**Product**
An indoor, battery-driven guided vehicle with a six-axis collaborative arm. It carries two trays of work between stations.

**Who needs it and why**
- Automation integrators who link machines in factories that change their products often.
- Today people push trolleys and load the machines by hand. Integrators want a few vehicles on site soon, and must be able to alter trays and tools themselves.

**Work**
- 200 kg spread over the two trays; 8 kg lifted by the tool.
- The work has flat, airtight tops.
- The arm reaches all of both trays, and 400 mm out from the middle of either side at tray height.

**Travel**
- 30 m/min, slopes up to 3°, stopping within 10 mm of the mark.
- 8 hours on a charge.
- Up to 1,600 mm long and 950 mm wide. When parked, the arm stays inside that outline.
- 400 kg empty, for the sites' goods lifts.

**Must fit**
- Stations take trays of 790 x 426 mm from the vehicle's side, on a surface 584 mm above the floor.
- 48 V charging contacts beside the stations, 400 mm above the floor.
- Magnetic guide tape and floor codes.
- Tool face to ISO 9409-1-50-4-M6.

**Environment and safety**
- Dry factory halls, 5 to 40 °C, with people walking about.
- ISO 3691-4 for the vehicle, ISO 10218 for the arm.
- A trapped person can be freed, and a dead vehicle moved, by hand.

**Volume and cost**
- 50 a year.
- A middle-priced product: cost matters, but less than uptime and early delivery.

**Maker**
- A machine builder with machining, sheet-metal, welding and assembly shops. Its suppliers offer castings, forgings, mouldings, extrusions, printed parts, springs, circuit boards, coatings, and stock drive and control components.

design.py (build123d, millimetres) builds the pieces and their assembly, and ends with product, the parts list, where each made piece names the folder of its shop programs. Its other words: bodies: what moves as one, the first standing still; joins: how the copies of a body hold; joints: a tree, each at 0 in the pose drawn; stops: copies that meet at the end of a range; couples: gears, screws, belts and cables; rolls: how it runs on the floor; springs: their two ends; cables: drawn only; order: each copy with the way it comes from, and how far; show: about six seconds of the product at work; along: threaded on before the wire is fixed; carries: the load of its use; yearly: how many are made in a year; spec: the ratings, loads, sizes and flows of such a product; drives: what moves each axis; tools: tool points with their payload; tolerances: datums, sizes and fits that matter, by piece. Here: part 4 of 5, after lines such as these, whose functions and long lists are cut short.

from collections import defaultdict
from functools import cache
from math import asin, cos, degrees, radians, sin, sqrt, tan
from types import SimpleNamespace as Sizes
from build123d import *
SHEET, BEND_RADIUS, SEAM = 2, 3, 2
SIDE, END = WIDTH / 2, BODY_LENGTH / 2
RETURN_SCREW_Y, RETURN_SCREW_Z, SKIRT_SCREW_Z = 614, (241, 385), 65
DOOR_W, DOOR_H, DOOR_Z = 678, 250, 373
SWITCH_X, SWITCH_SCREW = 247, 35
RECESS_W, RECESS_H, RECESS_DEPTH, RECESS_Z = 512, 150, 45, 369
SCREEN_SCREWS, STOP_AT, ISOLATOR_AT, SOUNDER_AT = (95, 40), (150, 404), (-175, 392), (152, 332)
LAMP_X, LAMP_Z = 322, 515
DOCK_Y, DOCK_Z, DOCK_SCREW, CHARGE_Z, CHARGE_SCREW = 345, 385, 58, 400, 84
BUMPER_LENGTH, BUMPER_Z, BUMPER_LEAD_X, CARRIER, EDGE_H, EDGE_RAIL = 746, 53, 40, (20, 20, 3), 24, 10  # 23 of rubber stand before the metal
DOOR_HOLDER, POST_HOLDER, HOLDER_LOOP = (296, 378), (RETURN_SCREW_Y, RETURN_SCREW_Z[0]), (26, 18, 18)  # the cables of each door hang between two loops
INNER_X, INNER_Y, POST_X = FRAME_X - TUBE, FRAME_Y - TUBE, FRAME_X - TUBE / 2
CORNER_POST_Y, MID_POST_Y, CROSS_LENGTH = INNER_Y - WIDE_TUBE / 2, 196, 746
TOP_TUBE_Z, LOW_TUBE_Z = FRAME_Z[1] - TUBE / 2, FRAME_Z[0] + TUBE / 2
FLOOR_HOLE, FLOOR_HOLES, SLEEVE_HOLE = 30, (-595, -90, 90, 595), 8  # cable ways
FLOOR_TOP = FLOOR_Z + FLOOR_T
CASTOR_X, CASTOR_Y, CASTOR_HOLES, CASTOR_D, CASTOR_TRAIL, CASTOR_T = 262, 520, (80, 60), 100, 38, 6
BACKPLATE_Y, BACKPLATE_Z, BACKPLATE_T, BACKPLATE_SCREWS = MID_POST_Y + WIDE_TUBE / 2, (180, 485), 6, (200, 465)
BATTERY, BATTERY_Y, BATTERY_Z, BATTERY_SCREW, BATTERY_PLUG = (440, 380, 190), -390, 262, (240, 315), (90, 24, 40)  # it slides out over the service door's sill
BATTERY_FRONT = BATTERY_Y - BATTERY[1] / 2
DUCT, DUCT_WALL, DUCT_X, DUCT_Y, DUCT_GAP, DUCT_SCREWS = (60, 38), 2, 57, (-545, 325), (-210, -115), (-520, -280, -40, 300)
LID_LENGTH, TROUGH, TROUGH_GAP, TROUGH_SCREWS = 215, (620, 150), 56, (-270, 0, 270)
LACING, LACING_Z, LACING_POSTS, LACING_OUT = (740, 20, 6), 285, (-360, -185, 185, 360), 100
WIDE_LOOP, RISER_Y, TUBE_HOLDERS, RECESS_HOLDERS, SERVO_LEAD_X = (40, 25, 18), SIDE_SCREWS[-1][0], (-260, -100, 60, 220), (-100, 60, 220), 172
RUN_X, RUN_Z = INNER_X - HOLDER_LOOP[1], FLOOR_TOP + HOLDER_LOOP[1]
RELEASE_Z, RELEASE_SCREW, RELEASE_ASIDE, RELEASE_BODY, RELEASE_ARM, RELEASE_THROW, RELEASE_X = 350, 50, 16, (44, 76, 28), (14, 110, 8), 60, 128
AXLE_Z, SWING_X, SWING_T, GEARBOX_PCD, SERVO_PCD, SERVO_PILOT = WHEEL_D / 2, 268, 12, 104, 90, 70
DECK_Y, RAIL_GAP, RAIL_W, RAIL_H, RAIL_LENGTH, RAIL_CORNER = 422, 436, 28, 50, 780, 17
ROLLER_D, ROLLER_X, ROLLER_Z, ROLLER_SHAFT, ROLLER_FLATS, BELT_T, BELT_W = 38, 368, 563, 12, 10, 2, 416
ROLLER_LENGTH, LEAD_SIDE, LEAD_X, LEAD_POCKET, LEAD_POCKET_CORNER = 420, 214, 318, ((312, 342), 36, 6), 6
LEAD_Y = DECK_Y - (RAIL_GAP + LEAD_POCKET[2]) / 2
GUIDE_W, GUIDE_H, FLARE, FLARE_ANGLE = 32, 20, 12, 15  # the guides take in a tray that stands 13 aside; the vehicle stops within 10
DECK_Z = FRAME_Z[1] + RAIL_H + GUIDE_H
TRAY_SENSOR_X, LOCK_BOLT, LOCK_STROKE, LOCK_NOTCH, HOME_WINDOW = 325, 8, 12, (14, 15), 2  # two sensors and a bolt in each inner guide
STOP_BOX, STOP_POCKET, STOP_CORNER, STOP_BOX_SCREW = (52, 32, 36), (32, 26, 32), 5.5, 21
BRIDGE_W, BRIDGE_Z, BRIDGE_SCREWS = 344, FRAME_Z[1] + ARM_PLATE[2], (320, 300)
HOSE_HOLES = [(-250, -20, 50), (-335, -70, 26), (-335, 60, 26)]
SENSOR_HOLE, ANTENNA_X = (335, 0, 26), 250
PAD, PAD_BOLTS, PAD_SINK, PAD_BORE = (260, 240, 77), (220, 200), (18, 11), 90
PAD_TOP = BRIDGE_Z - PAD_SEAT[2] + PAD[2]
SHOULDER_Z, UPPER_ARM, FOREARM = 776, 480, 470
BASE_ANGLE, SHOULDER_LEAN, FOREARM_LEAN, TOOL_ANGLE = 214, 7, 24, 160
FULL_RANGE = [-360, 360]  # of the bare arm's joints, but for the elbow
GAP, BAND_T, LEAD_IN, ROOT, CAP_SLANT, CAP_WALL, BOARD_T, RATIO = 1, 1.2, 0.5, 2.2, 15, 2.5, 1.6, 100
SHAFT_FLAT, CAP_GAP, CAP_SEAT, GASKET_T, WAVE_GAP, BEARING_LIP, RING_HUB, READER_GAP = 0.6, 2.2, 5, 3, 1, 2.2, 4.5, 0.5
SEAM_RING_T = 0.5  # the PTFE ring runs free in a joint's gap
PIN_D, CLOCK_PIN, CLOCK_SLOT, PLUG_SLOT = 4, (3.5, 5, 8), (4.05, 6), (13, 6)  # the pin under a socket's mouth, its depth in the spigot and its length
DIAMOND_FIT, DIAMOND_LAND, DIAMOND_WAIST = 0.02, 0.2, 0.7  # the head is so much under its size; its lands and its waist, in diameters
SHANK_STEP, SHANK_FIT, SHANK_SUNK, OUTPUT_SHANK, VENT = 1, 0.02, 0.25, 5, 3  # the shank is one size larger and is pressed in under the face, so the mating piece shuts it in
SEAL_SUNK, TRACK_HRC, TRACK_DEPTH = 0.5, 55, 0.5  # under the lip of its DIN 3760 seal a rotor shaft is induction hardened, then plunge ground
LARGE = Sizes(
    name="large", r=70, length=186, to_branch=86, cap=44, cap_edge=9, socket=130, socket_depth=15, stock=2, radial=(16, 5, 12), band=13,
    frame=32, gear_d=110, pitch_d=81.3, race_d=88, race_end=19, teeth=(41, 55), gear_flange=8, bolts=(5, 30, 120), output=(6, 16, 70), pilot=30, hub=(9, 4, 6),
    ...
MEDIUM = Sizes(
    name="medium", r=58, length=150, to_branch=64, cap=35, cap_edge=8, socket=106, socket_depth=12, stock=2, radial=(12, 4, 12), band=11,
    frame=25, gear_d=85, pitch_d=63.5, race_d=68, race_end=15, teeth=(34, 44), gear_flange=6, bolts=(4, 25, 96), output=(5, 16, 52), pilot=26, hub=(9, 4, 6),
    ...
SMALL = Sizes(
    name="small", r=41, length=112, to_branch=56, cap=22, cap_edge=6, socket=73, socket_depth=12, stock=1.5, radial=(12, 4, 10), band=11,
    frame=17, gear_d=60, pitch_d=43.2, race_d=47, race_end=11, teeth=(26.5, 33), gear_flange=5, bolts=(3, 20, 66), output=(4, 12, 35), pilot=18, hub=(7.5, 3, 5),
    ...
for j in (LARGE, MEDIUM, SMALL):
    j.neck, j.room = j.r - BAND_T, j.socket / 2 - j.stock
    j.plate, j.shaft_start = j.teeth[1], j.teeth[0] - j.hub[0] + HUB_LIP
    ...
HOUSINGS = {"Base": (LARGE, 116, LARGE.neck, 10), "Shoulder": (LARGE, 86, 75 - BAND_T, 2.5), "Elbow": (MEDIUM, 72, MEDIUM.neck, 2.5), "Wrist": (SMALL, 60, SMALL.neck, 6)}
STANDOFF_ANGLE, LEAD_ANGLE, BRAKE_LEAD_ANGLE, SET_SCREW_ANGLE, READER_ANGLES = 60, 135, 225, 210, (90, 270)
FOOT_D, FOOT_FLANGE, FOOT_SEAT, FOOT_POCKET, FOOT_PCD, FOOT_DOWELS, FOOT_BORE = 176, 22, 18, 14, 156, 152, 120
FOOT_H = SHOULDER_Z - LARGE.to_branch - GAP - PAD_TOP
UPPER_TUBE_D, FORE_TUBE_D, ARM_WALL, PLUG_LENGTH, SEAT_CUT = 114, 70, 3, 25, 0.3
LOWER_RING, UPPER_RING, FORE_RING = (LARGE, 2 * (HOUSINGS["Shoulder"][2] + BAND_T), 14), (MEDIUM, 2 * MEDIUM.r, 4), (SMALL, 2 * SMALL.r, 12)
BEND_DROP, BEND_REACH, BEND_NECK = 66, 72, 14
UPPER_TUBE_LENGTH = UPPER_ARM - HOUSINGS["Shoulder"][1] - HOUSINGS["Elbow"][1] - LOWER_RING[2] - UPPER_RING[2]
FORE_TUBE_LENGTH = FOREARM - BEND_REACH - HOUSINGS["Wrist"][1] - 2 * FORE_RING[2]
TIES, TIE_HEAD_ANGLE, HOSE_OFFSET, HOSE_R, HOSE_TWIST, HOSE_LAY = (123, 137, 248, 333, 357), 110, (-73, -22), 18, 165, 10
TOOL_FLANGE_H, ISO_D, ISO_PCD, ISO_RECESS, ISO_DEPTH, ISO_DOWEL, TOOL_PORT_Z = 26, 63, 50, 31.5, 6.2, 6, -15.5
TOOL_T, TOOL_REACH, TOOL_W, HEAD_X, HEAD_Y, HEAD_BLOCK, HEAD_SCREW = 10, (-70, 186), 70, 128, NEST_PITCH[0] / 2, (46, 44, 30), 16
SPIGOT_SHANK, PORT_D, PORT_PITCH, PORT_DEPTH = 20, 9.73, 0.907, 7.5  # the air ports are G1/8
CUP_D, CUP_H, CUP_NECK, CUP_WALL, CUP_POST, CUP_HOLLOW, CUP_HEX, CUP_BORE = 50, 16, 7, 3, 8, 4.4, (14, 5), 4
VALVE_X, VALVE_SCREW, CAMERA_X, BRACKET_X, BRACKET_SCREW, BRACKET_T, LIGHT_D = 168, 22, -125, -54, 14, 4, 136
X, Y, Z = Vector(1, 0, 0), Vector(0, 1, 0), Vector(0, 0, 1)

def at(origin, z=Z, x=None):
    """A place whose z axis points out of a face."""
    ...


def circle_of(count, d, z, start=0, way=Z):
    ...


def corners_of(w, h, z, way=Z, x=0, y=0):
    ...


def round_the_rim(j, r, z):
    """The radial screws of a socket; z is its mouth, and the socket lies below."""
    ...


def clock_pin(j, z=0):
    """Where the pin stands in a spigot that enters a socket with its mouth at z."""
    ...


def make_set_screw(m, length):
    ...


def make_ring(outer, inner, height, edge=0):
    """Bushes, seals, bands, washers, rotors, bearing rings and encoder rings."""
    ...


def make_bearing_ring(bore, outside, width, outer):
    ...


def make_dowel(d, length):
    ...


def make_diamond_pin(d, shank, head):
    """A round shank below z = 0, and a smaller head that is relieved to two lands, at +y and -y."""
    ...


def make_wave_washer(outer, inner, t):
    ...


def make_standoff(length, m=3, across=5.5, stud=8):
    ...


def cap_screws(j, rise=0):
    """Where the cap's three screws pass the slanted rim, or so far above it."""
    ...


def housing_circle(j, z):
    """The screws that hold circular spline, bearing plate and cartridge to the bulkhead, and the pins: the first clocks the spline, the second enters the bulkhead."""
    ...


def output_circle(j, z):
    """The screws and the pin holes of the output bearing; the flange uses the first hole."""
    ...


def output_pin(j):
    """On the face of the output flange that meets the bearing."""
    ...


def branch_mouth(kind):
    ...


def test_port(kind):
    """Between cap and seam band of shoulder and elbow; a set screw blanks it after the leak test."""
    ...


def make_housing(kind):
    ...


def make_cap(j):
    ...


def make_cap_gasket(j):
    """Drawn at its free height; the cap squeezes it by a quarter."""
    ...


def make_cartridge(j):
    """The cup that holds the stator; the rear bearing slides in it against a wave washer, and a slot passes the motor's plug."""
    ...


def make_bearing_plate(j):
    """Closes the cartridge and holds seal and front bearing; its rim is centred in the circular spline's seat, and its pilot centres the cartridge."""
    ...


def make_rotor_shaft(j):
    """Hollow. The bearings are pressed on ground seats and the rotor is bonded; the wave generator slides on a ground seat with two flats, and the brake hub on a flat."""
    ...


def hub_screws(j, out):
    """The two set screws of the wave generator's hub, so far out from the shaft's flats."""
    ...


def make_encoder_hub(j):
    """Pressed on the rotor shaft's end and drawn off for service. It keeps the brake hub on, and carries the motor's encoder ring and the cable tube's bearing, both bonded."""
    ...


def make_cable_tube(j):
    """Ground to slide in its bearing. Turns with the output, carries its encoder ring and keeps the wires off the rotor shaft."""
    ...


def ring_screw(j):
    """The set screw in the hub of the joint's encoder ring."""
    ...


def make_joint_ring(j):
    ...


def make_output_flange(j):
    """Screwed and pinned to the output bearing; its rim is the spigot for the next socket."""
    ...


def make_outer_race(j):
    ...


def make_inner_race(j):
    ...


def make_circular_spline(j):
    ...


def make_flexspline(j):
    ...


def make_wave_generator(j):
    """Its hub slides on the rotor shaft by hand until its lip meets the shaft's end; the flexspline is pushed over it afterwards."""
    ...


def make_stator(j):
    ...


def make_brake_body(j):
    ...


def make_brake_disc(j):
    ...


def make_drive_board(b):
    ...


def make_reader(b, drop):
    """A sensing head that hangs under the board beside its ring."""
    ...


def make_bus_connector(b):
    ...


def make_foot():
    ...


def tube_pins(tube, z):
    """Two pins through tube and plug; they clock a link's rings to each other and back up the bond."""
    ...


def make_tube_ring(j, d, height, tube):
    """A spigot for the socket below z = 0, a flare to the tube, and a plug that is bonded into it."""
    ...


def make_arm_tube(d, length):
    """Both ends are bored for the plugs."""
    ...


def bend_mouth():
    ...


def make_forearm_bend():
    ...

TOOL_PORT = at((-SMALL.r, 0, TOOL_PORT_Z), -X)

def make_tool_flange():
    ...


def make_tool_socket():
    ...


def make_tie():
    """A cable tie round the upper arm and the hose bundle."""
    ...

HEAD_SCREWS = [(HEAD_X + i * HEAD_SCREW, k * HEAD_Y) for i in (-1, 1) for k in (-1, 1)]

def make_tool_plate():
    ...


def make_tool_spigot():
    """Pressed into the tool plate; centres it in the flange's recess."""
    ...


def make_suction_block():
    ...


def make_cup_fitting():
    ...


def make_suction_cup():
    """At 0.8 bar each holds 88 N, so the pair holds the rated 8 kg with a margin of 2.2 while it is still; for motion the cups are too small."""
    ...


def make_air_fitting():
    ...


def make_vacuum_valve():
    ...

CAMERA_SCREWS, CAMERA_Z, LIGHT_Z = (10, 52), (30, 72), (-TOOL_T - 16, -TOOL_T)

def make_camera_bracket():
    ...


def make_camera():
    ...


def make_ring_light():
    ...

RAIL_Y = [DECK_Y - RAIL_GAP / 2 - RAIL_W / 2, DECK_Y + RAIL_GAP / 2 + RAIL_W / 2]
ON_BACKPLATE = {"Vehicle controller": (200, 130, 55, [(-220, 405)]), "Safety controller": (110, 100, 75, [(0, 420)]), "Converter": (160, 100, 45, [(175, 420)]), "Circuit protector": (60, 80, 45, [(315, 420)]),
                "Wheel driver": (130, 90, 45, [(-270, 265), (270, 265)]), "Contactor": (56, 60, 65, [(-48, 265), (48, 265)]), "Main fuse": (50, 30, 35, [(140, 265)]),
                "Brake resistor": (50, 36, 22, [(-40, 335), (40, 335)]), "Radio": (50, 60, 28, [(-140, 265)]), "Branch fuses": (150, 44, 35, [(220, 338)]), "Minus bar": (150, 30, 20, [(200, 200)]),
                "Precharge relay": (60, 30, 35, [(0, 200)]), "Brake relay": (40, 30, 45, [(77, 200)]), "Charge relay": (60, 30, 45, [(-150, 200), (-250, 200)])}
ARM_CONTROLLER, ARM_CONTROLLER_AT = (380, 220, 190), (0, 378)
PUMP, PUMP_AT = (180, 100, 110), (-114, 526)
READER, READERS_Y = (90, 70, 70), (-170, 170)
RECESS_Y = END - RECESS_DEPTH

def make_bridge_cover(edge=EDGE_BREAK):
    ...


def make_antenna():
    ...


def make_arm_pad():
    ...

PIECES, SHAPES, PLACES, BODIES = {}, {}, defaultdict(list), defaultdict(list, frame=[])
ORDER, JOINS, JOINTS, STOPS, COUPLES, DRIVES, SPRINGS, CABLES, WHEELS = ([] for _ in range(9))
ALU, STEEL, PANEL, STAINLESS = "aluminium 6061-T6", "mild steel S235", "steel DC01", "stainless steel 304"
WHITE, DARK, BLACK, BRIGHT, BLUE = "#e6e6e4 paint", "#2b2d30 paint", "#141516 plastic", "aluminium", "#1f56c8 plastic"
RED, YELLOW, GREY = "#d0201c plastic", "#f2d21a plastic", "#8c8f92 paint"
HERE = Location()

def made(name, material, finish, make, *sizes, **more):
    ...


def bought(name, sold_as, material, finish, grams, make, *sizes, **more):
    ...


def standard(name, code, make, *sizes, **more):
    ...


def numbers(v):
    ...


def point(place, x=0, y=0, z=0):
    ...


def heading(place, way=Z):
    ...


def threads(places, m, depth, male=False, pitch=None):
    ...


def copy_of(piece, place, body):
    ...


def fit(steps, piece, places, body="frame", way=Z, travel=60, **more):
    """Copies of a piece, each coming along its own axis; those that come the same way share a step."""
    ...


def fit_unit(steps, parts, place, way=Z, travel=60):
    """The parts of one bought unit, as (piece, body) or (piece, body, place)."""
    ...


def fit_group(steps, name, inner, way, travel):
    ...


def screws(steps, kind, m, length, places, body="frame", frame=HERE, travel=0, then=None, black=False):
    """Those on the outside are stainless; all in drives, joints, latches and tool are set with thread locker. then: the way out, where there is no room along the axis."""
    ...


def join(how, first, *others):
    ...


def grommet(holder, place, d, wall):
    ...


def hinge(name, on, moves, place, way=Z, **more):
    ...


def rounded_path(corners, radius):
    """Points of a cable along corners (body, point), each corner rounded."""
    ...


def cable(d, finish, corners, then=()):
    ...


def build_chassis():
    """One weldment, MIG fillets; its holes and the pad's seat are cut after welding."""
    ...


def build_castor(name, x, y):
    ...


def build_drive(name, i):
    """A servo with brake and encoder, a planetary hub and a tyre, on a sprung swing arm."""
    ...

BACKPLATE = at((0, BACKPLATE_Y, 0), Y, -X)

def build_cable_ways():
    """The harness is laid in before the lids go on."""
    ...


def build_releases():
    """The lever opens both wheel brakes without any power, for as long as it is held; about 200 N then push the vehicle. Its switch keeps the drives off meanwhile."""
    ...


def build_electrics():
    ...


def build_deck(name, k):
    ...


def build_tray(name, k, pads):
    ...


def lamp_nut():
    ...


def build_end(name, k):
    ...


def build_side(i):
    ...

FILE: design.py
def build_bridge():
    top = BRIDGE_Z + SHEET
    cover = fit(ORDER, made("Bridge cover", STAINLESS, "stainless steel", make_bridge_cover), HERE)
    screws(ORDER, "Button", 5, 10, corners_of(*BRIDGE_SCREWS, top))
    for x, y, d in (*HOSE_HOLES, SENSOR_HOLE):
        grommet(cover, Pos(x, y, top), d, SHEET)
    fit(ORDER, bought("Antenna", "puck antenna 2.4 and 5 GHz, M12 x 1 stud, with its lead", "ABS", BLACK, 45, make_antenna, threads=threads([at((0, 0, 0))], 12, 12, True, 1)), Pos(ANTENNA_X, 0, top))
    fit(ORDER, lamp_nut(), Pos(ANTENNA_X, 0, BRIDGE_Z - 2.5), way=-Z, travel=20)
    pad = fit(ORDER, made("Arm pad", ALU, BRIGHT, make_arm_pad), Pos(0, 0, PAD_TOP - PAD[2]))
    screws(ORDER, "Cap", 10, 80, corners_of(*PAD_BOLTS, PAD_TOP - PAD_SINK[1]))
    join("press", pad, *fit(ORDER, standard("Foot dowel", "ISO2338 8x16", make_dowel, 8, 16), circle_of(2, FOOT_DOWELS, PAD_TOP - 8)))
    foot = fit(ORDER, made("Foot", ALU, "#141516 paint", make_foot), Pos(0, 0, PAD_TOP))
    screws(ORDER, "Cap", 8, 35, circle_of(4, FOOT_PCD, PAD_TOP + FOOT_SEAT, 45))
    return foot


# ---------------------------------------------------------------- the arm, in its parked pose
ACROSS = Vector(cos(radians(BASE_ANGLE)), sin(radians(BASE_ANGLE)), 0)
AHEAD = Z.cross(ACROSS)
UP_ARM = Z * cos(radians(SHOULDER_LEAN)) + AHEAD * sin(radians(SHOULDER_LEAN))
DOWN_ARM = AHEAD * sin(radians(FOREARM_LEAN)) - Z * cos(radians(FOREARM_LEAN))
ARM_OFFSET = HOUSINGS["Base"][1] + GAP + LARGE.to_branch
WRIST_STEP = HOUSINGS["Wrist"][1] + GAP + SMALL.to_branch
SHOULDER = Z * SHOULDER_Z + ACROSS * ARM_OFFSET
ELBOW = SHOULDER + UP_ARM * UPPER_ARM - ACROSS * MEDIUM.to_branch
WRIST_1 = ELBOW - ACROSS * BEND_DROP + DOWN_ARM * FOREARM
WRIST_2 = WRIST_1 + ACROSS * WRIST_STEP
WRIST_3 = WRIST_2 + AHEAD * WRIST_STEP
J1, J2, J3 = at(Z * (SHOULDER_Z - LARGE.to_branch), Z, ACROSS), at(SHOULDER - ACROSS * LARGE.to_branch, ACROSS, UP_ARM), at(ELBOW, ACROSS, -UP_ARM)
J4, J5, J6 = (at(centre - axis * SMALL.to_branch, axis, branch) for centre, axis, branch in ((WRIST_1, -ACROSS, -DOWN_ARM), (WRIST_2, -AHEAD, -ACROSS), (WRIST_3, Z, -AHEAD)))
BEND = at(ELBOW, ACROSS, DOWN_ARM)
TOOL_MOUTH = Pos(J6.position - Z * GAP) * Rot(0, 0, TOOL_ANGLE)
TOOL = TOOL_MOUTH * Pos(0, 0, -TOOL_FLANGE_H)
FOLD = 180 - SHOULDER_LEAN - FOREARM_LEAN


def fit_clock_pin(steps, j, socket, body, spigot):
    _, depth, length = CLOCK_PIN
    join("press", spigot, fit(steps, standard("Clocking pin", f"ISO2338 {PIN_D}x{length}", make_dowel, PIN_D, length), socket * clock_pin(j) * Pos(0, 0, -depth), body, travel=10))


def dowel(d, length, **more):
    return standard(f"Dowel {d}x{length}", f"ISO2338 {d}x{length}", make_dowel, d, length, **more)


def diamond_pin(d, shank, head):
    sold = f"diamond locating pin, hardened and ground, shank {d + SHANK_STEP} p6 x {shank:g}, head {d - DIAMOND_FIT:g} x {head:g}"
    return bought(f"Diamond pin {d}x{shank + head:g}", sold, "alloy steel", "bright steel", round(0.0062 * ((d + SHANK_STEP) ** 2 * shank + d * d * head / 2), 1), make_diamond_pin, d, shank, head)


def set_screw(m, length, **more):
    return standard(f"Set screw M{m}x{length}", f"ISO4026 M{m}x{length}", make_set_screw, m, length, **more)


def build_joint(name, kind, frame, socket, body, output_body, turn_range, carried=False):
    """One joint. socket is the mouth that takes its output flange; carried: the housing is what turns."""
    j, out, rotor, steps, core, spindle, front, end, tube, board = HOUSINGS[kind][0], socket * Pos(0, 0, GAP), name + " rotor", [], [], [], [], [], [], []
    size, axis, along, b = j.name.capitalize(), heading(frame), lambda z: frame * Pos(0, 0, z), j.board_size
    _, bore, outside, width = j.bearing

    def ball_bearing(steps, sizes, z, way, inner_body=rotor, outer_body=body):
        code, d, across, wide = sizes
        sold, grams = f"ball bearing {code}, {d} x {across} x {wide}, sealed", (across ** 2 - d ** 2) * wide / 800
        return fit_unit(steps, [(bought(f"Bearing {code} inner ring", sold, "bearing steel", "bright steel", round(grams, 1), make_bearing_ring, d, across, wide, False), inner_body),
                                (bought(f"Bearing {code} outer ring", sold, "bearing steel", "bright steel", round(2 * grams, 1), make_bearing_ring, d, across, wide, True), outer_body)], along(z), way, 70)

    cartridge = fit(core, made(f"{size} motor cartridge", ALU, BRIGHT, make_cartridge, j), frame, body)
    washer = (outside - 0.4, outside - (outside - bore) / 2 - 0.4, j.washer_t)
    sold = f"wave spring washer {washer[0]:g} x {washer[1]:g} x {washer[2]}, {j.washer_free} high unloaded, {2 * bore} N"
    fit(core, bought(f"{size} wave washer", sold, "spring steel", "bright steel", round(bore ** 2 / 750, 1), make_wave_washer, *washer, flexible=True), along(j.rear_bearing + width), body, -Z, 70)
    motor = f"frameless torque motor {j.motor[0]} x {j.motor[1]}, bore {j.motor[4]}, {j.torque} N m, 48 V {j.rpm} rpm"
    stator = fit(core, bought(f"{size} stator", motor, "electrical steel and copper", "copper", j.grams[5], make_stator, j), along(j.stack), body, -Z, 70)
    shaft = fit(spindle, made(f"{size} rotor shaft", "steel C45", "bright steel", make_rotor_shaft, j), frame, rotor)
    magnets = fit(spindle, bought(f"{size} rotor", motor, "steel and magnets", "nickel", j.grams[6], make_ring, j.motor[3] - 1.2, j.motor[4], j.motor[1], 0.3), along(j.stack), rotor, -Z)
    front_inner, front_outer = ball_bearing(spindle, j.bearing, j.front_bearing, -Z)
    rear_inner, _ = ball_bearing(spindle, j.bearing, j.rear_bearing, Z)
    fit_group(core, name + " spindle", spindle, -axis, 110)
    plate = fit(front, made(f"{size} bearing plate", ALU, BRIGHT, make_bearing_plate, j), frame, body)
    seal = fit(front, bought(f"{size} shaft seal", f"shaft seal {bore} x {j.seal[0]} x {j.seal[1]}, NBR", "rubber NBR", "black rubber", 3, make_ring, j.seal[0], bore, j.seal[1]), along(j.plate + SEAL_SUNK), body, -Z)
    fit_group(core, name + " front", front, -axis, 40)
    # two pins close the core, in holes that are reamed through plate and cartridge together; the head of one clocks the circular spline, and that of the other clocks the core in the bulkhead
    closer, (to_spline, to_bulkhead) = diamond_pin(j.bolts[0], j.bulkhead - j.plate - 2 * SHANK_SUNK, j.gear_flange), housing_circle(j, j.plate)[1]
    for place, way in ((to_spline, Z), (to_bulkhead * Pos(0, 0, j.plate - j.bulkhead) * Rot(180, 0, 0), -Z)):
        join("press", fit(core, closer, frame * place * Pos(0, 0, -SHANK_SUNK), body, way, 30), plate, cartridge)
    reducer = f"strain wave reducer, hollow unit {j.frame} on a crossed roller bearing, {RATIO} to 1, {j.gear_torque[0]} N m at 2000 rpm, {j.gear_torque[1]} mean, {j.peak} peak"
    unit = lambda part, n, make, **more: bought(f"{size} {part}", reducer, "alloy steel", "bright steel", j.grams[n], make, j, **more)
    spots = hub_screws(j, j.hub[2])
    generator = fit(core, unit("wave generator", 4, make_wave_generator, threads=threads(spots, *j.hub[1:])), frame, rotor, -Z, 30)
    fit(core, set_screw(*j.hub[1:]), [frame * p for p in spots], rotor, travel=10)
    sold = f"hollow spring-applied brake {j.brake_torque} N m, 48 V {j.brake_watts} W, bore {bore - 1} with a flat"
    fit_unit(core, [(bought(f"{size} brake", sold, "steel", "zinc steel", j.grams[7], make_brake_body, j), body), (bought(f"{size} brake disc", sold, "steel hub with linings", "blackened steel", bore, make_brake_disc, j), rotor)], along(j.rear))
    length = j.standoffs[1]
    standoff = bought(f"Standoff M3x{length}", f"hexagon standoff M3 x {length}, male and female", "brass", "brass", round(0.2 * length), make_standoff, length, threads=threads([at((0, 0, 0))], 3, 8, True) + threads([at((0, 0, length))], 3, 7.5))
    fit(core, standoff, [frame * p for p in circle_of(3, j.standoffs[0], j.rear + j.brake[2], STANDOFF_ANGLE)], body, travel=14)
    hub = fit(end, made(f"{size} encoder hub", ALU, BRIGHT, make_encoder_hub, j), frame, rotor)
    _, steady = ball_bearing(end, j.tube_bearing, j.shaft_end + 1, Z, output_body, rotor)
    motor_ring = fit(end, bought(f"{size} motor encoder ring", f"absolute magnetic encoder ring {b.ring}, bore {bore + 4}, 16 bit", "steel and ferrite", "blackened steel", 4 if j is SMALL else 12, make_ring, b.ring, bore + 4, j.ring_t), along(j.motor_ring), rotor)
    fit_group(core, name + " encoder", end, axis, 50)
    housing = fit(steps, made(f"{kind} housing", "aluminium A356", "#dcdddd paint", make_housing, kind), frame, body)
    for port in test_port(kind):
        fit(steps, set_screw(3, 3, finish="blackened steel"), frame * port * Pos(0, 0, -0.3), body, travel=20)
    fit_group(steps, name + " core", core, -axis, j.length)
    *_, flexspline = fit_unit(steps, [(unit("output bearing outer ring", 0, make_outer_race), body), (unit("circular spline", 2, make_circular_spline), body),
                                      (unit("output bearing inner ring", 1, make_inner_race, threads=threads(output_circle(j, 1)[0], j.output[0], j.race_end - 2)), output_body, out),
                                      (unit("flexspline", 3, make_flexspline), output_body, out)], frame, -Z, 70)
    screws(steps, "Cap", *j.bolts[:2], housing_circle(j, j.plate - j.gear_flange)[0], body, frame)
    bolts, _ = output_circle(j, j.flange_floor)
    flange = fit(tube, made(f"{size} output flange", ALU, BRIGHT, make_output_flange, j), out, output_body)
    join("press", flange, fit(tube, diamond_pin(j.output[0], OUTPUT_SHANK, j.output[0]), out * output_pin(j) * Pos(0, 0, -SHANK_SUNK), output_body, travel=25))
    pipe = made(f"{size} cable tube", STAINLESS, "stainless steel", make_cable_tube, j)
    pipe = fit(tube, pipe, out * Pos(0, 0, j.flange_floor), output_body)
    fit_group(steps, name + " output", tube, -axis, j.length)
    screws(steps, "Cap", *j.output[:2], bolts, output_body, out)
    place = along(j.joint_ring) * Rot(0, 0, SET_SCREW_ANGLE)
    sold = f"absolute magnetic encoder ring {b.ring} on a hub with a set screw, bore {j.tube[0]}, 18 bit"
    fit(steps, bought(f"{size} joint encoder ring", sold, "steel and ferrite", "blackened steel", 20 if j is SMALL else 42, make_joint_ring, j, threads=threads([ring_screw(j)], 3, 5)), place, output_body)
    fit(steps, set_screw(3, 5), place * ring_screw(j), output_body, travel=8)
    label = b.name.capitalize()
    card = fit(board, made(f"{label} drive board", "FR4", "green", make_drive_board, b), along(j.board), body)
    for which, z, angle in (("motor", j.motor_ring, READER_ANGLES[0]), ("joint", j.joint_ring, READER_ANGLES[1])):
        reader = bought(f"{label} {which} encoder reader", f"magnetic encoder read head, absolute{', counts turns without power' * (which == 'joint')}, SPI, 3.3 V", "PBT", BLACK, 2, make_reader, b, j.board - z)
        join("solder", card, fit(board, reader, along(j.board) * Rot(0, 0, angle), body, -Z))
    # each wire has a plug of its own, slim enough for the cable tube; the next joint's current passes through the header's bars, not through the board
    sold = f"feed-through header 48 V {30 if j is SMALL else 60} A with logic supply, brake rail and bus, and its keyed single plugs"
    join("solder", card, fit(board, bought(f"{label} bus connector", sold, "PA6", "#2e8b3d plastic", 4 if j is SMALL else 8, make_bus_connector, b), along(j.board + BOARD_T), body))
    fit_group(steps, name + " board", board, axis, 50)
    screws(steps, "Button", 3, 6, circle_of(3, j.standoffs[0], j.board + BOARD_T, STANDOFF_ANGLE), body, frame)
    gasket = bought(f"{size} cap gasket", f"self-adhesive EPDM foam strip, {GASKET_T} high, by the metre", "foam", "black rubber", round(0.007 * j.r, 1), make_cap_gasket, j)
    join("glue", housing, fit(steps, gasket, frame, body, travel=j.length))
    fit(steps, made(f"{size} cap", "PA12", BLACK, make_cap, j), frame, body)
    screws(steps, "Cap", 3, 12, cap_screws(j, CAP_SEAT), body, frame, j.cap + 30)
    seam = bought(f"{size} seam ring", f"PTFE gap ring {j.socket} x {2 * j.neck:g} x {SEAM_RING_T}", "PTFE", BLACK, 3, make_ring, 2 * j.neck, j.socket + 0.2, SEAM_RING_T)
    fit(steps, seam, socket, output_body, -Z, 30)
    fit_clock_pin(steps, j, socket, output_body, flange)
    join("press", shaft, hub, front_inner, rear_inner)
    join("press", plate, seal)
    for first, second in ((shaft, magnets), (hub, motor_ring), (hub, steady), (plate, front_outer), (cartridge, stator), (pipe, flange)):
        join("glue", first, second)
    on, moves = (output_body, body) if carried else (body, output_body)
    hinge(name, on, moves, frame, range=turn_range)
    hinge(rotor, body, rotor, frame)
    COUPLES.append({"follows": rotor, "drive": name, "ratio": RATIO if carried else -RATIO, "between": [generator, flexspline], "unit": True})
    DRIVES.append({"joint": name, "by": [stator, magnets], "rated": int(j.torque * RATIO * 0.8), "peak": j.peak, "speed": j.rpm * 6 / RATIO, "brake": True})
    # the leads of motor and brake plug into the board's underside; where the winding lies further out than the plug, its leads lean in through the brake's notch
    brake_top = (j.lead_r, j.rear + j.brake[1])
    from_winding = [(j.winding_r, j.stack + (j.motor[1] + j.motor[2]) / 2)] + [(j.winding_r, j.rear), brake_top] * (j.winding_r > j.lead_r)
    phases = [(LEAD_ANGLE, n * (j.core + 0.2), from_winding, j.core) for n in (-1, 0, 1)]
    for angle, side, run, d in (*phases, (BRAKE_LEAD_ANGLE, 0, [brake_top], 2)):
        cable(d, "orange plastic", [(body, point(frame * Rot(0, 0, angle), r, side, z)) for r, z in (*run, (j.lead_r, j.board))])
    return steps, housing


def close_seam(steps, j, socket, body, owner, r=None):
    """Radial screws through a socket, whose cones seat without play, and the rubber band over them."""
    # the band is as wide as the screws' heads need
    band = bought("Shoulder seam band" if r else j.name.capitalize() + " seam band", f"flat rubber band {1.92 * (r or j.neck):.0f} x {j.band} x {BAND_T}, stretched 4 %", "rubber EPDM", "#141516 rubber", round(0.07 * j.r), make_ring, 2 * (r or j.neck) + 2 * BAND_T, 2 * (r or j.neck), j.band)
    screws(steps, "Countersunk", j.radial[1], j.radial[2] + (8 if r else 0), round_the_rim(j, r or j.neck, 0), body, socket)
    steps.append({"put": [copy_of(band, socket * Pos(0, 0, -j.band), body)], "in_place": "opened"})
    join("press", BODIES[body][-1], owner)

def build_link(body, first, tube, length, second):
    """A tube bonded and pinned over two end rings, each as (name, joint, diameter, height, socket)."""
    steps, rings = [], []
    for n, (name, j, d, height, socket) in enumerate((first, second)):
        rings.append(fit(steps, made(name, ALU, "#dcdddd paint", make_tube_ring, j, d, height, tube), socket, body, -Z))
        if not n:
            pipe = fit(steps, made(body.capitalize() + " tube", ALU, "#dcdddd paint", make_arm_tube, tube, length), socket * Pos(0, 0, height), body)
    join("glue", pipe, *rings)
    pin = standard("Tube pin", f"ISO2338 {PIN_D}x6", make_dowel, PIN_D, 6, finish="#dcdddd paint")
    for end, (_, j, _, height, socket) in zip(rings, (first, second)):
        join("press", end, *fit(steps, pin, [socket * p * Pos(0, 0, -6) for p in tube_pins(tube, height + PLUG_LENGTH / 2)], body, travel=10))
        fit_clock_pin(steps, j, socket, body, end)
    return steps, pipe


def build_tool(steps):
    body, plate, under = "hand", [], TOOL * Pos(0, 0, -TOOL_T)
    join("press", fit(plate, made("Tool plate", ALU, "#1c1c20 paint", make_tool_plate), TOOL, body), fit(plate, made("Tool spigot", ALU, BRIGHT, make_tool_spigot), TOOL, body))
    heads = [under * Pos(HEAD_X, k * HEAD_Y) for k in (-1, 1)]
    fit(plate, made("Suction block", ALU, BRIGHT, make_suction_block), heads, body, -Z)
    screws(plate, "Cap", 5, 20, [at((x, y, 0)) for x, y in HEAD_SCREWS], body, TOOL)
    sold, port = f"vacuum suction cup {CUP_D} mm, flat, nitrile, G1/8 male, 66 N at 0.6 bar", lambda z: threads([at((0, 0, z))], PORT_D, PORT_DEPTH, True, PORT_PITCH)
    for head in heads:
        fit_unit(plate, [(bought("Suction cup fitting", sold, "brass", "nickel", 12.3, make_cup_fitting, threads=port(PORT_DEPTH)), body),
                         (bought("Suction cup", sold, "nitrile rubber", "black rubber", 7.9, make_suction_cup), body)], head * Pos(0, 0, -HEAD_BLOCK[2]), -Z)
    fit(plate, bought("Air fitting", "push-in fitting 6 mm, G1/8 male with sealant and inner hexagon", "brass", "nickel", 14, make_air_fitting, threads=port(0)), heads, body)
    fit(plate, bought("Vacuum valve", "twin latching solenoid vacuum valve 48 V 4 W with check valves, blow-off, pressure switches and bus node", "aluminium", BLACK, 80, make_vacuum_valve), TOOL * Pos(VALVE_X, 0), body)
    screws(plate, "Cap", 4, 12, [at((VALVE_X, k * VALVE_SCREW, 4)) for k in (-1, 1)], body, TOOL)
    light = bought("Ring light", "LED ring light 136 mm, 24 V 8 W", "aluminium", "#17181a paint", 320, make_ring_light, threads=threads([at((TOOL_REACH[0] + 5 - CAMERA_X, k * 28, LIGHT_Z[1])) for k in (-1, 1)], 4, 8))
    fit(plate, light, TOOL * Pos(CAMERA_X, 0), body, -Z)
    screws(plate, "Cap", 4, 16, [at((TOOL_REACH[0] + 5, k * 28, 0)) for k in (-1, 1)], body, TOOL)
    fit(plate, made("Camera bracket", STAINLESS, "stainless steel", make_camera_bracket), TOOL, body)
    screws(plate, "Button", 5, 12, [at((BRACKET_X, k * BRACKET_SCREW, BRACKET_T)) for k in (-1, 1)], body, TOOL)
    sold, place = "industrial camera 24 V 3 W with 12 mm lens", TOOL * Pos(CAMERA_X, 0)
    fit_unit(plate, [(bought("Camera", sold, "aluminium", BLACK, 190, make_camera, threads=threads([at((20, k * CAMERA_SCREWS[0], CAMERA_SCREWS[1]), X) for k in (-1, 1)], 3, 8)), body),
                     (bought("Focus ring", sold, "aluminium", "#8a1f24 paint", 6, make_ring, 32, 28, 8), body, place * Pos(0, 0, 4))], place, travel=90)
    screws(plate, "Button", 3, 10, [at((CAMERA_X + 20 + BRACKET_T, k * CAMERA_SCREWS[0], CAMERA_SCREWS[1]), X) for k in (-1, 1)], body, TOOL)
    pin = fit(steps, standard("Tool dowel", "ISO2338 6x12", make_dowel, ISO_DOWEL, 12), TOOL * Pos(ISO_PCD / 2, 0, -6), body, -Z)
    fit_group(steps, "tool", plate, -Z, 110)
    screws(steps, "Cap", 6, 16, circle_of(4, ISO_PCD, -TOOL_T, 45, -Z), body, TOOL)
    return pin


def build_forearm():
    """Bend, tube and the three wrists, and the tool once their seams are shut."""
    steps, fore_ring, mouths = [], ("Forearm ring", *FORE_RING), [frame * branch_mouth("Wrist") for frame in (J4, J5, J6)]
    bend = fit(steps, made("Forearm bend", "aluminium A356", "#dcdddd paint", make_forearm_bend), BEND, "forearm", -Z)
    fit_group(steps, "forearm link", build_link("forearm", (*fore_ring, BEND * bend_mouth()), FORE_TUBE_D, FORE_TUBE_LENGTH, (*fore_ring, mouths[0]))[0], DOWN_ARM, 40)
    close_seam(steps, SMALL, BEND * bend_mouth(), "forearm", bend)
    bodies = ["forearm", "wrist 1 link", "wrist 2 link", "hand"]
    for n, (frame, mouth, socket) in enumerate(zip((J4, J5, J6), mouths, [*mouths[1:], TOOL_MOUTH])):
        inner, housing = build_joint(f"wrist {n + 1}", "Wrist", frame, socket, bodies[n], bodies[n + 1], FULL_RANGE)
        if n == 2:
            flange = fit(inner, made("Tool flange", ALU, "#1c1c20 paint", make_tool_flange), TOOL_MOUTH, "hand", -Z)
            close_seam(inner, SMALL, TOOL_MOUTH, "hand", flange)
            port = bought("Tool socket", "panel socket M5 x 0.5, four poles, with its keyed plug", "brass", BLACK, 3, make_tool_socket, threads=threads([at((0, 0, 0))], 5, 5, True, 0.5))
            fit(inner, port, TOOL_MOUTH * TOOL_PORT, "hand", travel=10)
        fit_group(steps, f"wrist {n + 1} joint", inner, -heading(mouth), 30)
        close_seam(steps, SMALL, mouth, bodies[n], housing)
    join("press", flange, build_tool(steps))
    return steps, bend, flange


def build_arm(foot):
    """Upper arm and forearm are each finished on the bench, where a straight driver reaches round their seams; only then do they go on base and elbow."""
    foot_mouth, base_mouth, shoulder_mouth, elbow_mouth = Pos(0, 0, PAD_TOP + FOOT_H), J1 * branch_mouth("Base"), J2 * branch_mouth("Shoulder"), J3 * branch_mouth("Elbow")
    arm, base = build_joint("base", "Base", J1, foot_mouth, "turret", "frame", FULL_RANGE, True)
    upper, shoulder = build_joint("shoulder", "Shoulder", J2, base_mouth, "upper arm", "turret", FULL_RANGE, True)
    steps, upper_tube = build_link("upper arm", ("Upper arm lower ring", *LOWER_RING, shoulder_mouth), UPPER_TUBE_D, UPPER_TUBE_LENGTH, ("Upper arm upper ring", *UPPER_RING, elbow_mouth))
    fit_group(upper, "upper arm link", steps, UP_ARM, 40)
    close_seam(upper, LARGE, shoulder_mouth, "upper arm", shoulder, HOUSINGS["Shoulder"][2])
    steps, elbow = build_joint("elbow", "Elbow", J3, BEND * Pos(0, 0, -GAP), "upper arm", "forearm", [FOLD - 165, FOLD + 165])
    fit_group(upper, "elbow joint", steps, UP_ARM, 40)
    close_seam(upper, MEDIUM, elbow_mouth, "upper arm", elbow)
    fit_group(arm, "shoulder, upper arm and elbow", upper, ACROSS, 40)
    close_seam(arm, LARGE, base_mouth, "turret", base)
    steps, bend, flange = build_forearm()
    arm += [{"group": "forearm and wrists", "steps": steps}, {"put": ["@forearm and wrists"], "path": [numbers(ACROSS * -20), numbers(AHEAD * 200)]}]
    close_seam(arm, MEDIUM, BEND * Pos(0, 0, -GAP), "forearm", bend)
    fit_group(ORDER, "arm", arm, Z, 60)
    close_seam(ORDER, LARGE, foot_mouth, "frame", foot)
    tie = bought("Hose tie", "cable tie 500 x 4.8", "PA6", BLACK, 3, make_tie, flexible=True)
    for height in TIES:
        ORDER.append({"put": [copy_of(tie, at(SHOULDER + UP_ARM * height, UP_ARM, HOSE_SIDE.normalized()), "upper arm")], "in_place": "tied"})
        join("tie", BODIES["upper arm"][-1], upper_tube)
    return flange


HOSE_SIDE = ACROSS.cross(UP_ARM) * -HOSE_OFFSET[0] + ACROSS * HOSE_OFFSET[1]

build_chassis()
for side_name, side in (("left", -1), ("right", 1)):
    for end_name, end in (("screen", 1), ("service", -1)):
        build_castor(f"{end_name} {side_name} castor", side * CASTOR_X, end * CASTOR_Y)
    build_drive(side_name, side)
build_cable_ways()
build_electrics()
build_releases()
arm_foot = build_bridge()
for end_name, end in (("screen", 1), ("service", -1)):
    build_deck(end_name, end)
tool_flange = build_arm(arm_foot)
for end_name, end, pads in (("screen", 1, (0, 3, 7, 8, 9)), ("service", -1, (4, 6, 7))):
    build_end(end_name, end)
    build_tray(end_name, end, pads)
for side in (-1, 1):
    build_side(side)


# ================================================================ wiring
# Rails
#   48 V, 80 A: battery > its plug > battery switch > main fuse > isolator > branch fuses. The minus runs from the battery to the minus bar, and from there to each load.
#     Drives, behind two contactors in series that the precharge relay bridges first: wheel drivers (25 A each, 6 mm2) and arm controller (40 A, 10 mm2).
#     Never cut by a stop: converter (10 A), the arm's logic and vacuum valve (5 A), precharge relay (2 A).
#     The arm's brakes (1.2 A, on the 5 A fuse) have a rail of their own behind the brake relay, which the safety controller drives and reads back.
#     Each side's charging contact has a relay of its own, which closes only when it senses a charger there; the other side stays dead.
#   24 V, 15 A: converter > (2.5 mm2) circuit protector, which limits each channel's current and drops that channel alone, so that a short leaves the safety controller running.
#     Vehicle controller and rollers (8 A each, 1 mm2); safety controller and each wheel driver's logic and brake (2 A each, 0.5 mm2); radio (1 A, 0.5 mm2). All else hangs on the controllers' short-proof outputs.
# Loads and inputs
#   Wheel servos with brake and encoder: their wheel driver, one hybrid cable each; each driver has a brake resistor of its own.
#   Arm motors, brakes and both encoders of each joint: that joint's drive board. Red and black (PTFE, 6 mm2 to the elbow, then 2.5) and a green cable with bus, logic supply and brake rail
#     run from the arm controller, which shares out its 40 A, from board to board. Motor cores are 2.5 mm2, in the wrists 0.75.
#   Motor rollers (2 x 3 A): the vehicle controller's roller outputs, whose supply comes through the safety controller.
#   Tray locks and sensors, vacuum pump, lamps, sounder, screen, tape sensors, card reader, code camera, docking sensors, radio, relays: vehicle controller.
#   Camera (supply, data, trigger), ring light and a spare: vehicle controller, through the five black cables of the hose bundle; all end on the camera
#   Vacuum valve: logic supply and bus from the last drive board, through the tool flange's socket; vacuum from the pump through the two blue tubes. It latches, and its check valves keep the grip.
# Stops
#   Two obstacle sensors: the safety controller slows the vehicle to 0.15 m/s in their outer field; in the inner one it has wheels and arm ramp down and stand, under power.
#   Three stop buttons, two safety edges: the drives brake at once. After 0.2 s the brake relay drops, and the arm's brakes close whatever its boards do;
#     after 0.3 s safe torque off follows, and both contactors and the rollers' supply drop. Each board tests its own brake switch before every start.
#   To free a person with the contactors open: the release box's button holds the brake relay in, and its selector says which joint opens. The lever behind the service door frees the wheels.
# Ways: every lead runs through the loops into a duct or the trough, and is tied to the lacing bar where it passes it; those ties are left out
LEAD, PLUS = "black rubber", "red plastic"
LOOM_Y = BACKPLATE_Y + BACKPLATE_T + LACING_OUT + LACING[2] + 5  # leads pass down the front of the lacing bar
POWER, SIGNAL = 1, -1  # the sides of the two ducts
ROWS, BUNDLES = defaultdict(lambda: [[]]), defaultdict(list)  # the diameters of the cables laid so far


def lane(way, d, width):
    """The next free place in a duct or the trough: from its side, and its height."""
    rows = ROWS[way]
    if sum(rows[-1]) + d > width:
        rows.append([])
    rows[-1].append(d)
    return sum(rows[-1]) - d / 2, FLOOR_TOP + DUCT_WALL + 2.5 + sum(map(max, rows[:-1])) + d / 2


def bundled(way, d, corners, lying=X):
    """The corners of a bundle, moved to its next free place; lying is the direction of its level part."""
    laid = BUNDLES[way]
    shift = (X * 0.6 * sqrt(sum(size ** 2 for size in laid))).rotate(Axis.Z, 137.5 * len(laid))
    laid.append(d)
    return [Vector(corner) + shift + Z * shift.dot(lying) for corner in corners]


def past_bar(x, z):
    return [Vector(x, LOOM_Y, z)] + [Vector(x, LOOM_Y, LACING_Z - LACING[1])] * (z > LACING_Z)


def terminal(name, shift=0, n=0):
    """Out of a unit's terminal strip and into the loom."""
    _, h, depth, places = ON_BACKPLATE[name]
    spot = point(BACKPLATE, places[n][0] + shift, places[n][1] - h / 2 + 8, BACKPLATE_T + depth + 6)
    return [spot, *past_bar(spot.X, spot.Z)]


def by_trough(d, first, second):
    """Joins two runs by a lane of the trough."""
    across, z = lane("trough", d, TROUGH[1] - 30)
    start, end = Vector(first[-1]).X, Vector(second[-1]).X
    return [*first, *((x, DUCT_Y[1] + TROUGH[1] - 8 - across, z) for x in (start, end)[:2 if abs(end - start) > 6.4 * d else 1]), *second[::-1]]


def between(d, finish, first, second):
    """Near terminals are linked directly."""
    gap = (first[1] - second[1]).length
    bow = [(first[1] + second[1]) / 2 + Z * 8 * d] * (gap < 7 * d)
    cable(d, finish, [*first[:2], *bow, *second[1::-1]] if gap < 210 else by_trough(d, first, second))


def by_duct(side, d, run, y=None):
    """A run, and on from its end in a lane of one duct."""
    across, z = lane(side, d, DUCT[0] - 10)
    x = side * (DUCT_X - DUCT[0] / 2 + 5 + across)
    return [*run, (x, Vector(run[-1]).Y if y is None else y, z), (x, DUCT_Y[1] - 25, z)]


def by_middle_post(i, side, d, run, z):
    """From the height z down the middle post of the service end, and across the floor into a duct."""
    out = (WIDE_LOOP if i < 0 else HOLDER_LOOP)[1]
    x, low = i * (INNER_X - out), FLOOR_TOP + out
    return by_duct(side, d, run + bundled(("middle", i), d, [(x, -RISER_Y, z), (x, -RISER_Y, low), (i * 150, -RISER_Y, low)]))


def by_corner_post(k, d, run, z, x=None):
    """From x along the upper cross tube, or from the height z, down the corner post beside the latch and along the floor."""
    y = k * RETURN_SCREW_Y
    upper = [(-RUN_X, y, z)] if x is None else [(u, k * (INNER_Y - HOLDER_LOOP[1]), z) for u in (x, -RUN_X)]
    run = run + bundled(("corner", k), d, [*upper, (-RUN_X, y, RUN_Z)])
    return run if k > 0 else by_duct(SIGNAL, d, run + [run[-1] + X * 220])


def lead(d, finish, run, goal):
    cable(d, finish, by_trough(d, run, goal))


def door_cable(d, finish, k, place, on_door, beyond):
    """From its corners on a door down through the door's loop, in a slack bow to the loop on the post, and down to the floor, from where beyond leads it on. place is its place in the bundle."""
    (_, out, down), (u, v), door = HOLDER_LOOP, place, "screen door" if k > 0 else "service door"
    loop, post = Vector(DOOR_HOLDER[0] + u, k * (END - SHEET - out + v), DOOR_HOLDER[1] - down), Vector(RUN_X + u, k * (POST_HOLDER[0] + v), POST_HOLDER[1] - down)
    bow = Vector(loop.X - 14, post.Y - k * 22, loop.Z - 70)
    hanging = [(door, p) for p in (*on_door, (loop.X, loop.Y, on_door[-1][2]), loop)]
    cable(d, finish, hanging, [("frame", bow, Vector(0.4, -0.2 * k, -1).normalized()), *rounded_path(beyond([post, Vector(post.X, post.Y, RUN_Z + (v if k > 0 else u))]), 3.2 * d)])


def wire_power():
    plug = lambda x: [(x, BATTERY_FRONT - BATTERY_PLUG[1] / 2, z) for z in (BATTERY_Z + BATTERY_PLUG[2], BATTERY_Z)]
    fuse, bar, channel = lambda n: terminal("Branch fuses", 14 * n - 49), lambda n: terminal("Minus bar", 14 * n - 49), lambda n: terminal("Circuit protector", 6 * n - 18)
    pair = ((-4.5, -3), (4.5, -3))
    switch = lambda x: [(SWITCH_X + x, -653, z) for z in (DOOR_Z + 23, DOOR_Z + 60)]
    door_cable(8, PLUS, -1, pair[0], switch(-20), lambda run: [*run, (36, run[-1].Y, run[-1].Z), *plug(36)[::-1]])
    door_cable(8, PLUS, -1, pair[1], switch(-5), lambda run: by_trough(8, by_duct(POWER, 8, [*run, run[-1] - X * 200]), terminal("Main fuse", -10)))
    lead(8, LEAD, by_duct(POWER, 8, plug(24)), bar(0))
    # from behind the screen door's recess up to the loops on its roof
    for d, finish, (u, v), (x, z), depth, goal in ((8, PLUS, pair[0], (ISOLATOR_AT[0] + 5, ISOLATOR_AT[1]), 50, terminal("Main fuse", 10)), (8, PLUS, pair[1], (ISOLATOR_AT[0] - 5, ISOLATOR_AT[1]), 50, terminal("Contactor", 12, 1)),
                                                   (4, LEAD, (0, 5), (0, RECESS_Z + 10), 30, terminal("Vehicle controller", -20)), (4, LEAD, (-5, 5), SOUNDER_AT, 0, terminal("Vehicle controller", -26)),
                                                   (4, LEAD, (5, 5), STOP_AT, 28, terminal("Safety controller", 5))):
        back, top = RECESS_Y - max(depth, 30) - 3.5 * d, RECESS_Z + RECESS_H / 2 + SHEET + HOLDER_LOOP[1] + u
        door_cable(d, finish, 1, (u, v), [(x, RECESS_Y - depth, z), (x, back, z), (x, back, top), (x, END - SHEET - HOLDER_LOOP[1] + v, top)], lambda run: by_trough(d, run, goal))
    between(8, PLUS, terminal("Contactor", -12, 1), terminal("Contactor", 12))
    between(8, PLUS, terminal("Contactor", -12), fuse(0))
    between(8, PLUS, terminal("Contactor", 12, 1), fuse(4))
    for x, finish, goal in ((75, PLUS, fuse(1)), (65, LEAD, bar(1))):
        lead(6, finish, by_duct(POWER, 6, arm_terminal(x)), goal)
    for n, i in enumerate((1, -1)):
        x, arm = i * SERVO_LEAD_X, "right swing arm" if i > 0 else "left swing arm"
        lead(8, "orange plastic", [(arm, (x, 12, AXLE_Z + 46)), (arm, (x, 40, AXLE_Z + 46)), (x, 80, 215), (x, 130, 215), (x, 190, RUN_Z), (x, DUCT_Y[1] - 25, RUN_Z)], terminal("Wheel driver", -35, n))
        for pole, finish in ((1, PLUS), (-1, LEAD)):
            contact = [(i * x, 0, CHARGE_Z + 3.2 * pole) for x in (SIDE - 14, RUN_X)]
            lead(6, finish, by_middle_post(i, POWER, 6, contact, 350), terminal("Charge relay", 13 + 5 * pole, n))
            lead(6, finish, by_duct(POWER, 6, plug(8 * i + 4 * pole)), terminal("Charge relay", -13 + 5 * pole, n))
    for n, i in enumerate((1, -1)):
        driver = lambda shift: terminal("Wheel driver", shift, n)
        between(5, PLUS, fuse(2 + n), driver(40))
        between(5, LEAD, bar(2 + n), driver(28))
        between(4, LEAD, terminal("Brake resistor", 0, n), driver(16))
        between(3, LEAD, channel(4 + n), driver(4))
        between(3, YELLOW, terminal("Safety controller", -i * 31), driver(-6))
        between(3, GREY, terminal("Vehicle controller", -i * 60), driver(-16))
        between(3, YELLOW, terminal("Safety controller", -i * 35), terminal("Contactor", 0, n))
        between(3, GREY, terminal("Vehicle controller", -66 + 2 * i), terminal("Charge relay", 0, n))
    between(3, PLUS, fuse(7), terminal("Precharge relay", 15))
    between(3, PLUS, terminal("Precharge relay", -15), terminal("Contactor", -12))
    between(3, GREY, terminal("Safety controller", -4), terminal("Precharge relay"))
    between(4, PLUS, fuse(6), terminal("Brake relay", 10))
    between(3, YELLOW, terminal("Safety controller", 24), terminal("Brake relay"))
    for side, x, d, finish, goal in ((POWER, 55, 4, PLUS, fuse(6)), (POWER, 45, 4, PLUS, terminal("Brake relay", -10)), (SIGNAL, -45, 4, GREY, terminal("Vehicle controller", 40)), (SIGNAL, -55, 3, YELLOW, terminal("Safety controller", 10))):
        lead(d, finish, by_duct(side, d, arm_terminal(x)), goal)
    between(4, PLUS, fuse(5), terminal("Converter", -10))
    between(4, LEAD, bar(4), terminal("Converter", -25))
    between(6, LEAD, terminal("Converter", 45), channel(0))
    for n, d, goal in ((1, 4, terminal("Vehicle controller")), (2, 4, terminal("Safety controller", -14)), (3, 3, terminal("Safety controller")), (6, 3, terminal("Radio"))):
        between(d, LEAD, channel(n), goal)
    between(4, PLUS, terminal("Safety controller", -26), terminal("Vehicle controller", 56))

def wire_controls():
    controller, safety = lambda shift: terminal("Vehicle controller", shift), lambda shift: terminal("Safety controller", shift)
    between(3, GREY, controller(50), safety(-10))
    between(4, GREY, controller(-32), terminal("Radio", 10))
    from_above = lambda i, run: by_middle_post(i, SIGNAL, 3, [*run, (*run[-1][:2], 480)], 445)
    lead(3, LEAD, from_above(1, [(ANTENNA_X, 0, BRIDGE_Z + SHEET - 12)]), terminal("Radio", -10))
    x, y, z = PUMP_AT[0] + 40, PUMP_AT[1] - PUMP[1] / 2 + 8, FLOOR_TOP + PUMP[2] + 6
    lead(4, LEAD, [(x, y, z), (x, y, z + 20), (x, y - 30, z + 20)], controller(30))
    for k in (1, -1):
        def from_below(x, run):
            run = [*run, (x, k * FLOOR_HOLES[-1], 105), (x, k * FLOOR_HOLES[-1], RUN_Z)]
            return [*run, (DUCT_X + x, 500, RUN_Z)] if k > 0 else by_duct(SIGNAL, 3, run, DUCT_Y[0] - 20)

        lead(3, LEAD, from_below(k * -6, [(k * -6, k * (INNER_Y + 2), 105)]), safety(14 + 3 * k))
        lead(3, LEAD, from_below(0, [(0, k * (INNER_Y - 15), z) for z in (LOW_TUBE_Z - 10, 80)]), controller(-40 + 3 * k))
        lead(3, LEAD, from_below(k * 6, [(k * BUMPER_LEAD_X, k * y, LOW_TUBE_Z) for y in (END + CARRIER[0] - EDGE_RAIL, 585)]), safety(24 + 3 * k))
        button = [(0, k * RAIL_Y[1], DECK_Z + STOP_BOX[2] - 28), (0, k * RAIL_Y[1], 482), (0, k * (INNER_Y - HOLDER_LOOP[1]), 482)]
        lead(4, LEAD, by_corner_post(k, 4, button, TOP_TUBE_Z, 0), safety(-20 + 3 * k))
        switch = [(-RUN_X, k * CORNER_POST_Y, RELEASE_Z - RELEASE_BODY[1] / 2 - drop) for drop in (0, 25)]
        lead(3, YELLOW, by_corner_post(k, 3, switch, 255), safety(35 + 2 * k))
        reader = [(0, k * (READERS_Y[1] - READER[1] / 2), 95), *((x, k * FLOOR_HOLES[2], z) for x, z in ((0, 95), (0, 190), (-DUCT_X, 190)))]
        lead(3, LEAD, by_duct(SIGNAL, 3, reader), controller(20 + 3 * k))
        outlet, side = ROLLER_X - ROLLER_SHAFT, DECK_Y - LEAD_SIDE
        roller = [(k * x, k * y, ROLLER_Z) for x, y in ((outlet, side), (outlet - 12, side), (LEAD_X + 13, LEAD_Y), (LEAD_X, LEAD_Y))]
        lead(3, LEAD, [*roller, (LEAD_X, LEAD_Y, 480), (RUN_X, RISER_Y, 445), (RUN_X, RISER_Y, RUN_Z), (RUN_X, DUCT_Y[1] - 25, RUN_Z)] if k > 0 else from_above(-1, roller), controller(64 + 3 * k))
        back, level, lying = RAIL_Y[0] - RAIL_W / 2, DECK_Z - GUIDE_H / 2, BRIDGE_Z + SHEET + 2
        x, y = SENSOR_HOLE[0] - 5, SENSOR_HOLE[1] + 3 * k
        lead(3, LEAD, from_above(1, [(12, k * (back - 30), level), (40, k * (back - 30), level), (80, k * (back - 36), lying), (x - 50, k * (back - 36), lying), (x - 10, k * 40, level), (x, y, level)]), controller(-8 + 2 * k))
        for i in (-1, 1):
            x, y, _ = SENSOR_HOLE if i > 0 else HOSE_HOLES[1 + (k > 0)]
            lead(3, LEAD, from_above(i, [(i * TRAY_SENSOR_X, k * (back - 14), level), (x + 3 * (i > 0), y + k * (4 if i > 0 else 7.5), level)]), controller(-14 + 2 * k + i))
            lamp = [(i * LAMP_X, k * y, LAMP_Z) for y in (END - 22, RETURN_SCREW_Y)]
            lead(3, LEAD, by_corner_post(k, 3, lamp[:1], TOP_TUBE_Z, LAMP_X) if i > 0 else by_corner_post(k, 3, lamp, 440), controller(-50 + 3 * k + i))
            eye = [(i * x, k * (DOCK_Y + 8), DOCK_Z) for x in (SIDE - SHEET - 26, RUN_X)]
            lead(3, LEAD, eye[:1] + past_bar(i * RUN_X, DOCK_Z) if k > 0 else by_middle_post(i, SIGNAL, 3, eye, 350), controller(10 * k + 4 * i))
    # the Bowden cables of the wheels' hand release lie over the lids, and reach the servos in a slack bow
    for i, arm in ((-1, "left swing arm"), (1, "right swing arm")):
        u, y, x, over = 3 * i - RUN_X, RELEASE_ASIDE - CORNER_POST_Y, i * RELEASE_X, FLOOR_TOP + DUCT[1] + DUCT_WALL + 3
        crossing = [(-150, -420, over), (x, -420, over), (x, -350, RUN_Z)] if i > 0 else [(x, -420, RUN_Z)]
        cable(5, GREY, [(u, y, RELEASE_Z - RELEASE_BODY[1] / 2), (u, y, RUN_Z), (u, -420, RUN_Z), *crossing, (x, -260, RUN_Z), (x, -200, 205), (x, -100, 205), (arm, (x, -45, AXLE_Z + 46)), (arm, (x, -12, AXLE_Z + 46))])


def arm_terminal(x):
    z = ARM_CONTROLLER_AT[1] - ARM_CONTROLLER[1] / 2 + 8
    return [(x, BACKPLATE_Y - ARM_CONTROLLER[2] - 6, z), (x, 5, z)]


def wire_arm():
    """Plus, minus and bus, from board to board through the cable tubes and the branches."""
    def through(frame, j, body, output_body, side):
        level = j.board + BOARD_T + 0.6 * j.board_size.plug[2]
        return [(body, point(frame, j.board_size.plug[0], side, level)), (body, point(frame, 0, side, level)), (body, point(frame, 0, side, j.motor_ring - 10)), (output_body, point(frame, 0, side, j.race_end))]

    def branch(frame, kind, body, side):
        j, length = HOUSINGS[kind][:2]
        level = j.board + BOARD_T + 0.6 * j.board_size.plug[2]
        return [(body, point(frame, x, side, z)) for x, z in ((j.board_size.plug[1], level), (j.way, level), (j.way, j.to_branch), (length + 8, j.to_branch))]

    for n, finish in ((-1, PLUS), (0, "green plastic"), (1, LEAD)):
        big, small = n * (LARGE.wire + 0.2), n * (SMALL.wire + 0.2)
        start = arm_terminal(6 * n)
        cable(LARGE.wire, finish, [start[0], (6 * n, 0, start[0][2]), *through(J1, LARGE, "turret", "frame", big)[::-1]])
        cable(LARGE.wire, finish, branch(J1, "Base", "turret", big) + through(J2, LARGE, "upper arm", "turret", big)[::-1])
        cable(LARGE.wire, finish, branch(J2, "Shoulder", "upper arm", big) + branch(J3, "Elbow", "upper arm", -big)[::-1])
        cable(SMALL.wire, finish, through(J3, MEDIUM, "upper arm", "forearm", small) + [("forearm", point(BEND, x, -small, z)) for x, z in ((0, -30), (30, -BEND_DROP))] + branch(J4, "Wrist", "forearm", -small)[::-1])
        cable(SMALL.wire, finish, through(J4, SMALL, "forearm", "wrist 1 link", small) + branch(J5, "Wrist", "wrist 1 link", small)[::-1])
        cable(SMALL.wire, finish, through(J5, SMALL, "wrist 1 link", "wrist 2 link", small) + branch(J6, "Wrist", "wrist 2 link", small)[::-1])
    # the tool socket feeds the vacuum valve
    port = lambda x: ("hand", point(TOOL_MOUTH, x, 0, TOOL_PORT_Z))
    cable(3, LEAD, through(J6, SMALL, "wrist 2 link", "hand", 0) + [port(0), port(5 - SMALL.r)])
    cable(3, LEAD, [port(-SMALL.r - 12), port(-SMALL.r - 24), *(("hand", point(TOOL, *p)) for p in ((-SMALL.r - 24, 48, 14), (60, 48, 14), (100, 0, 14), (VALVE_X - 15, 0, 14)))])
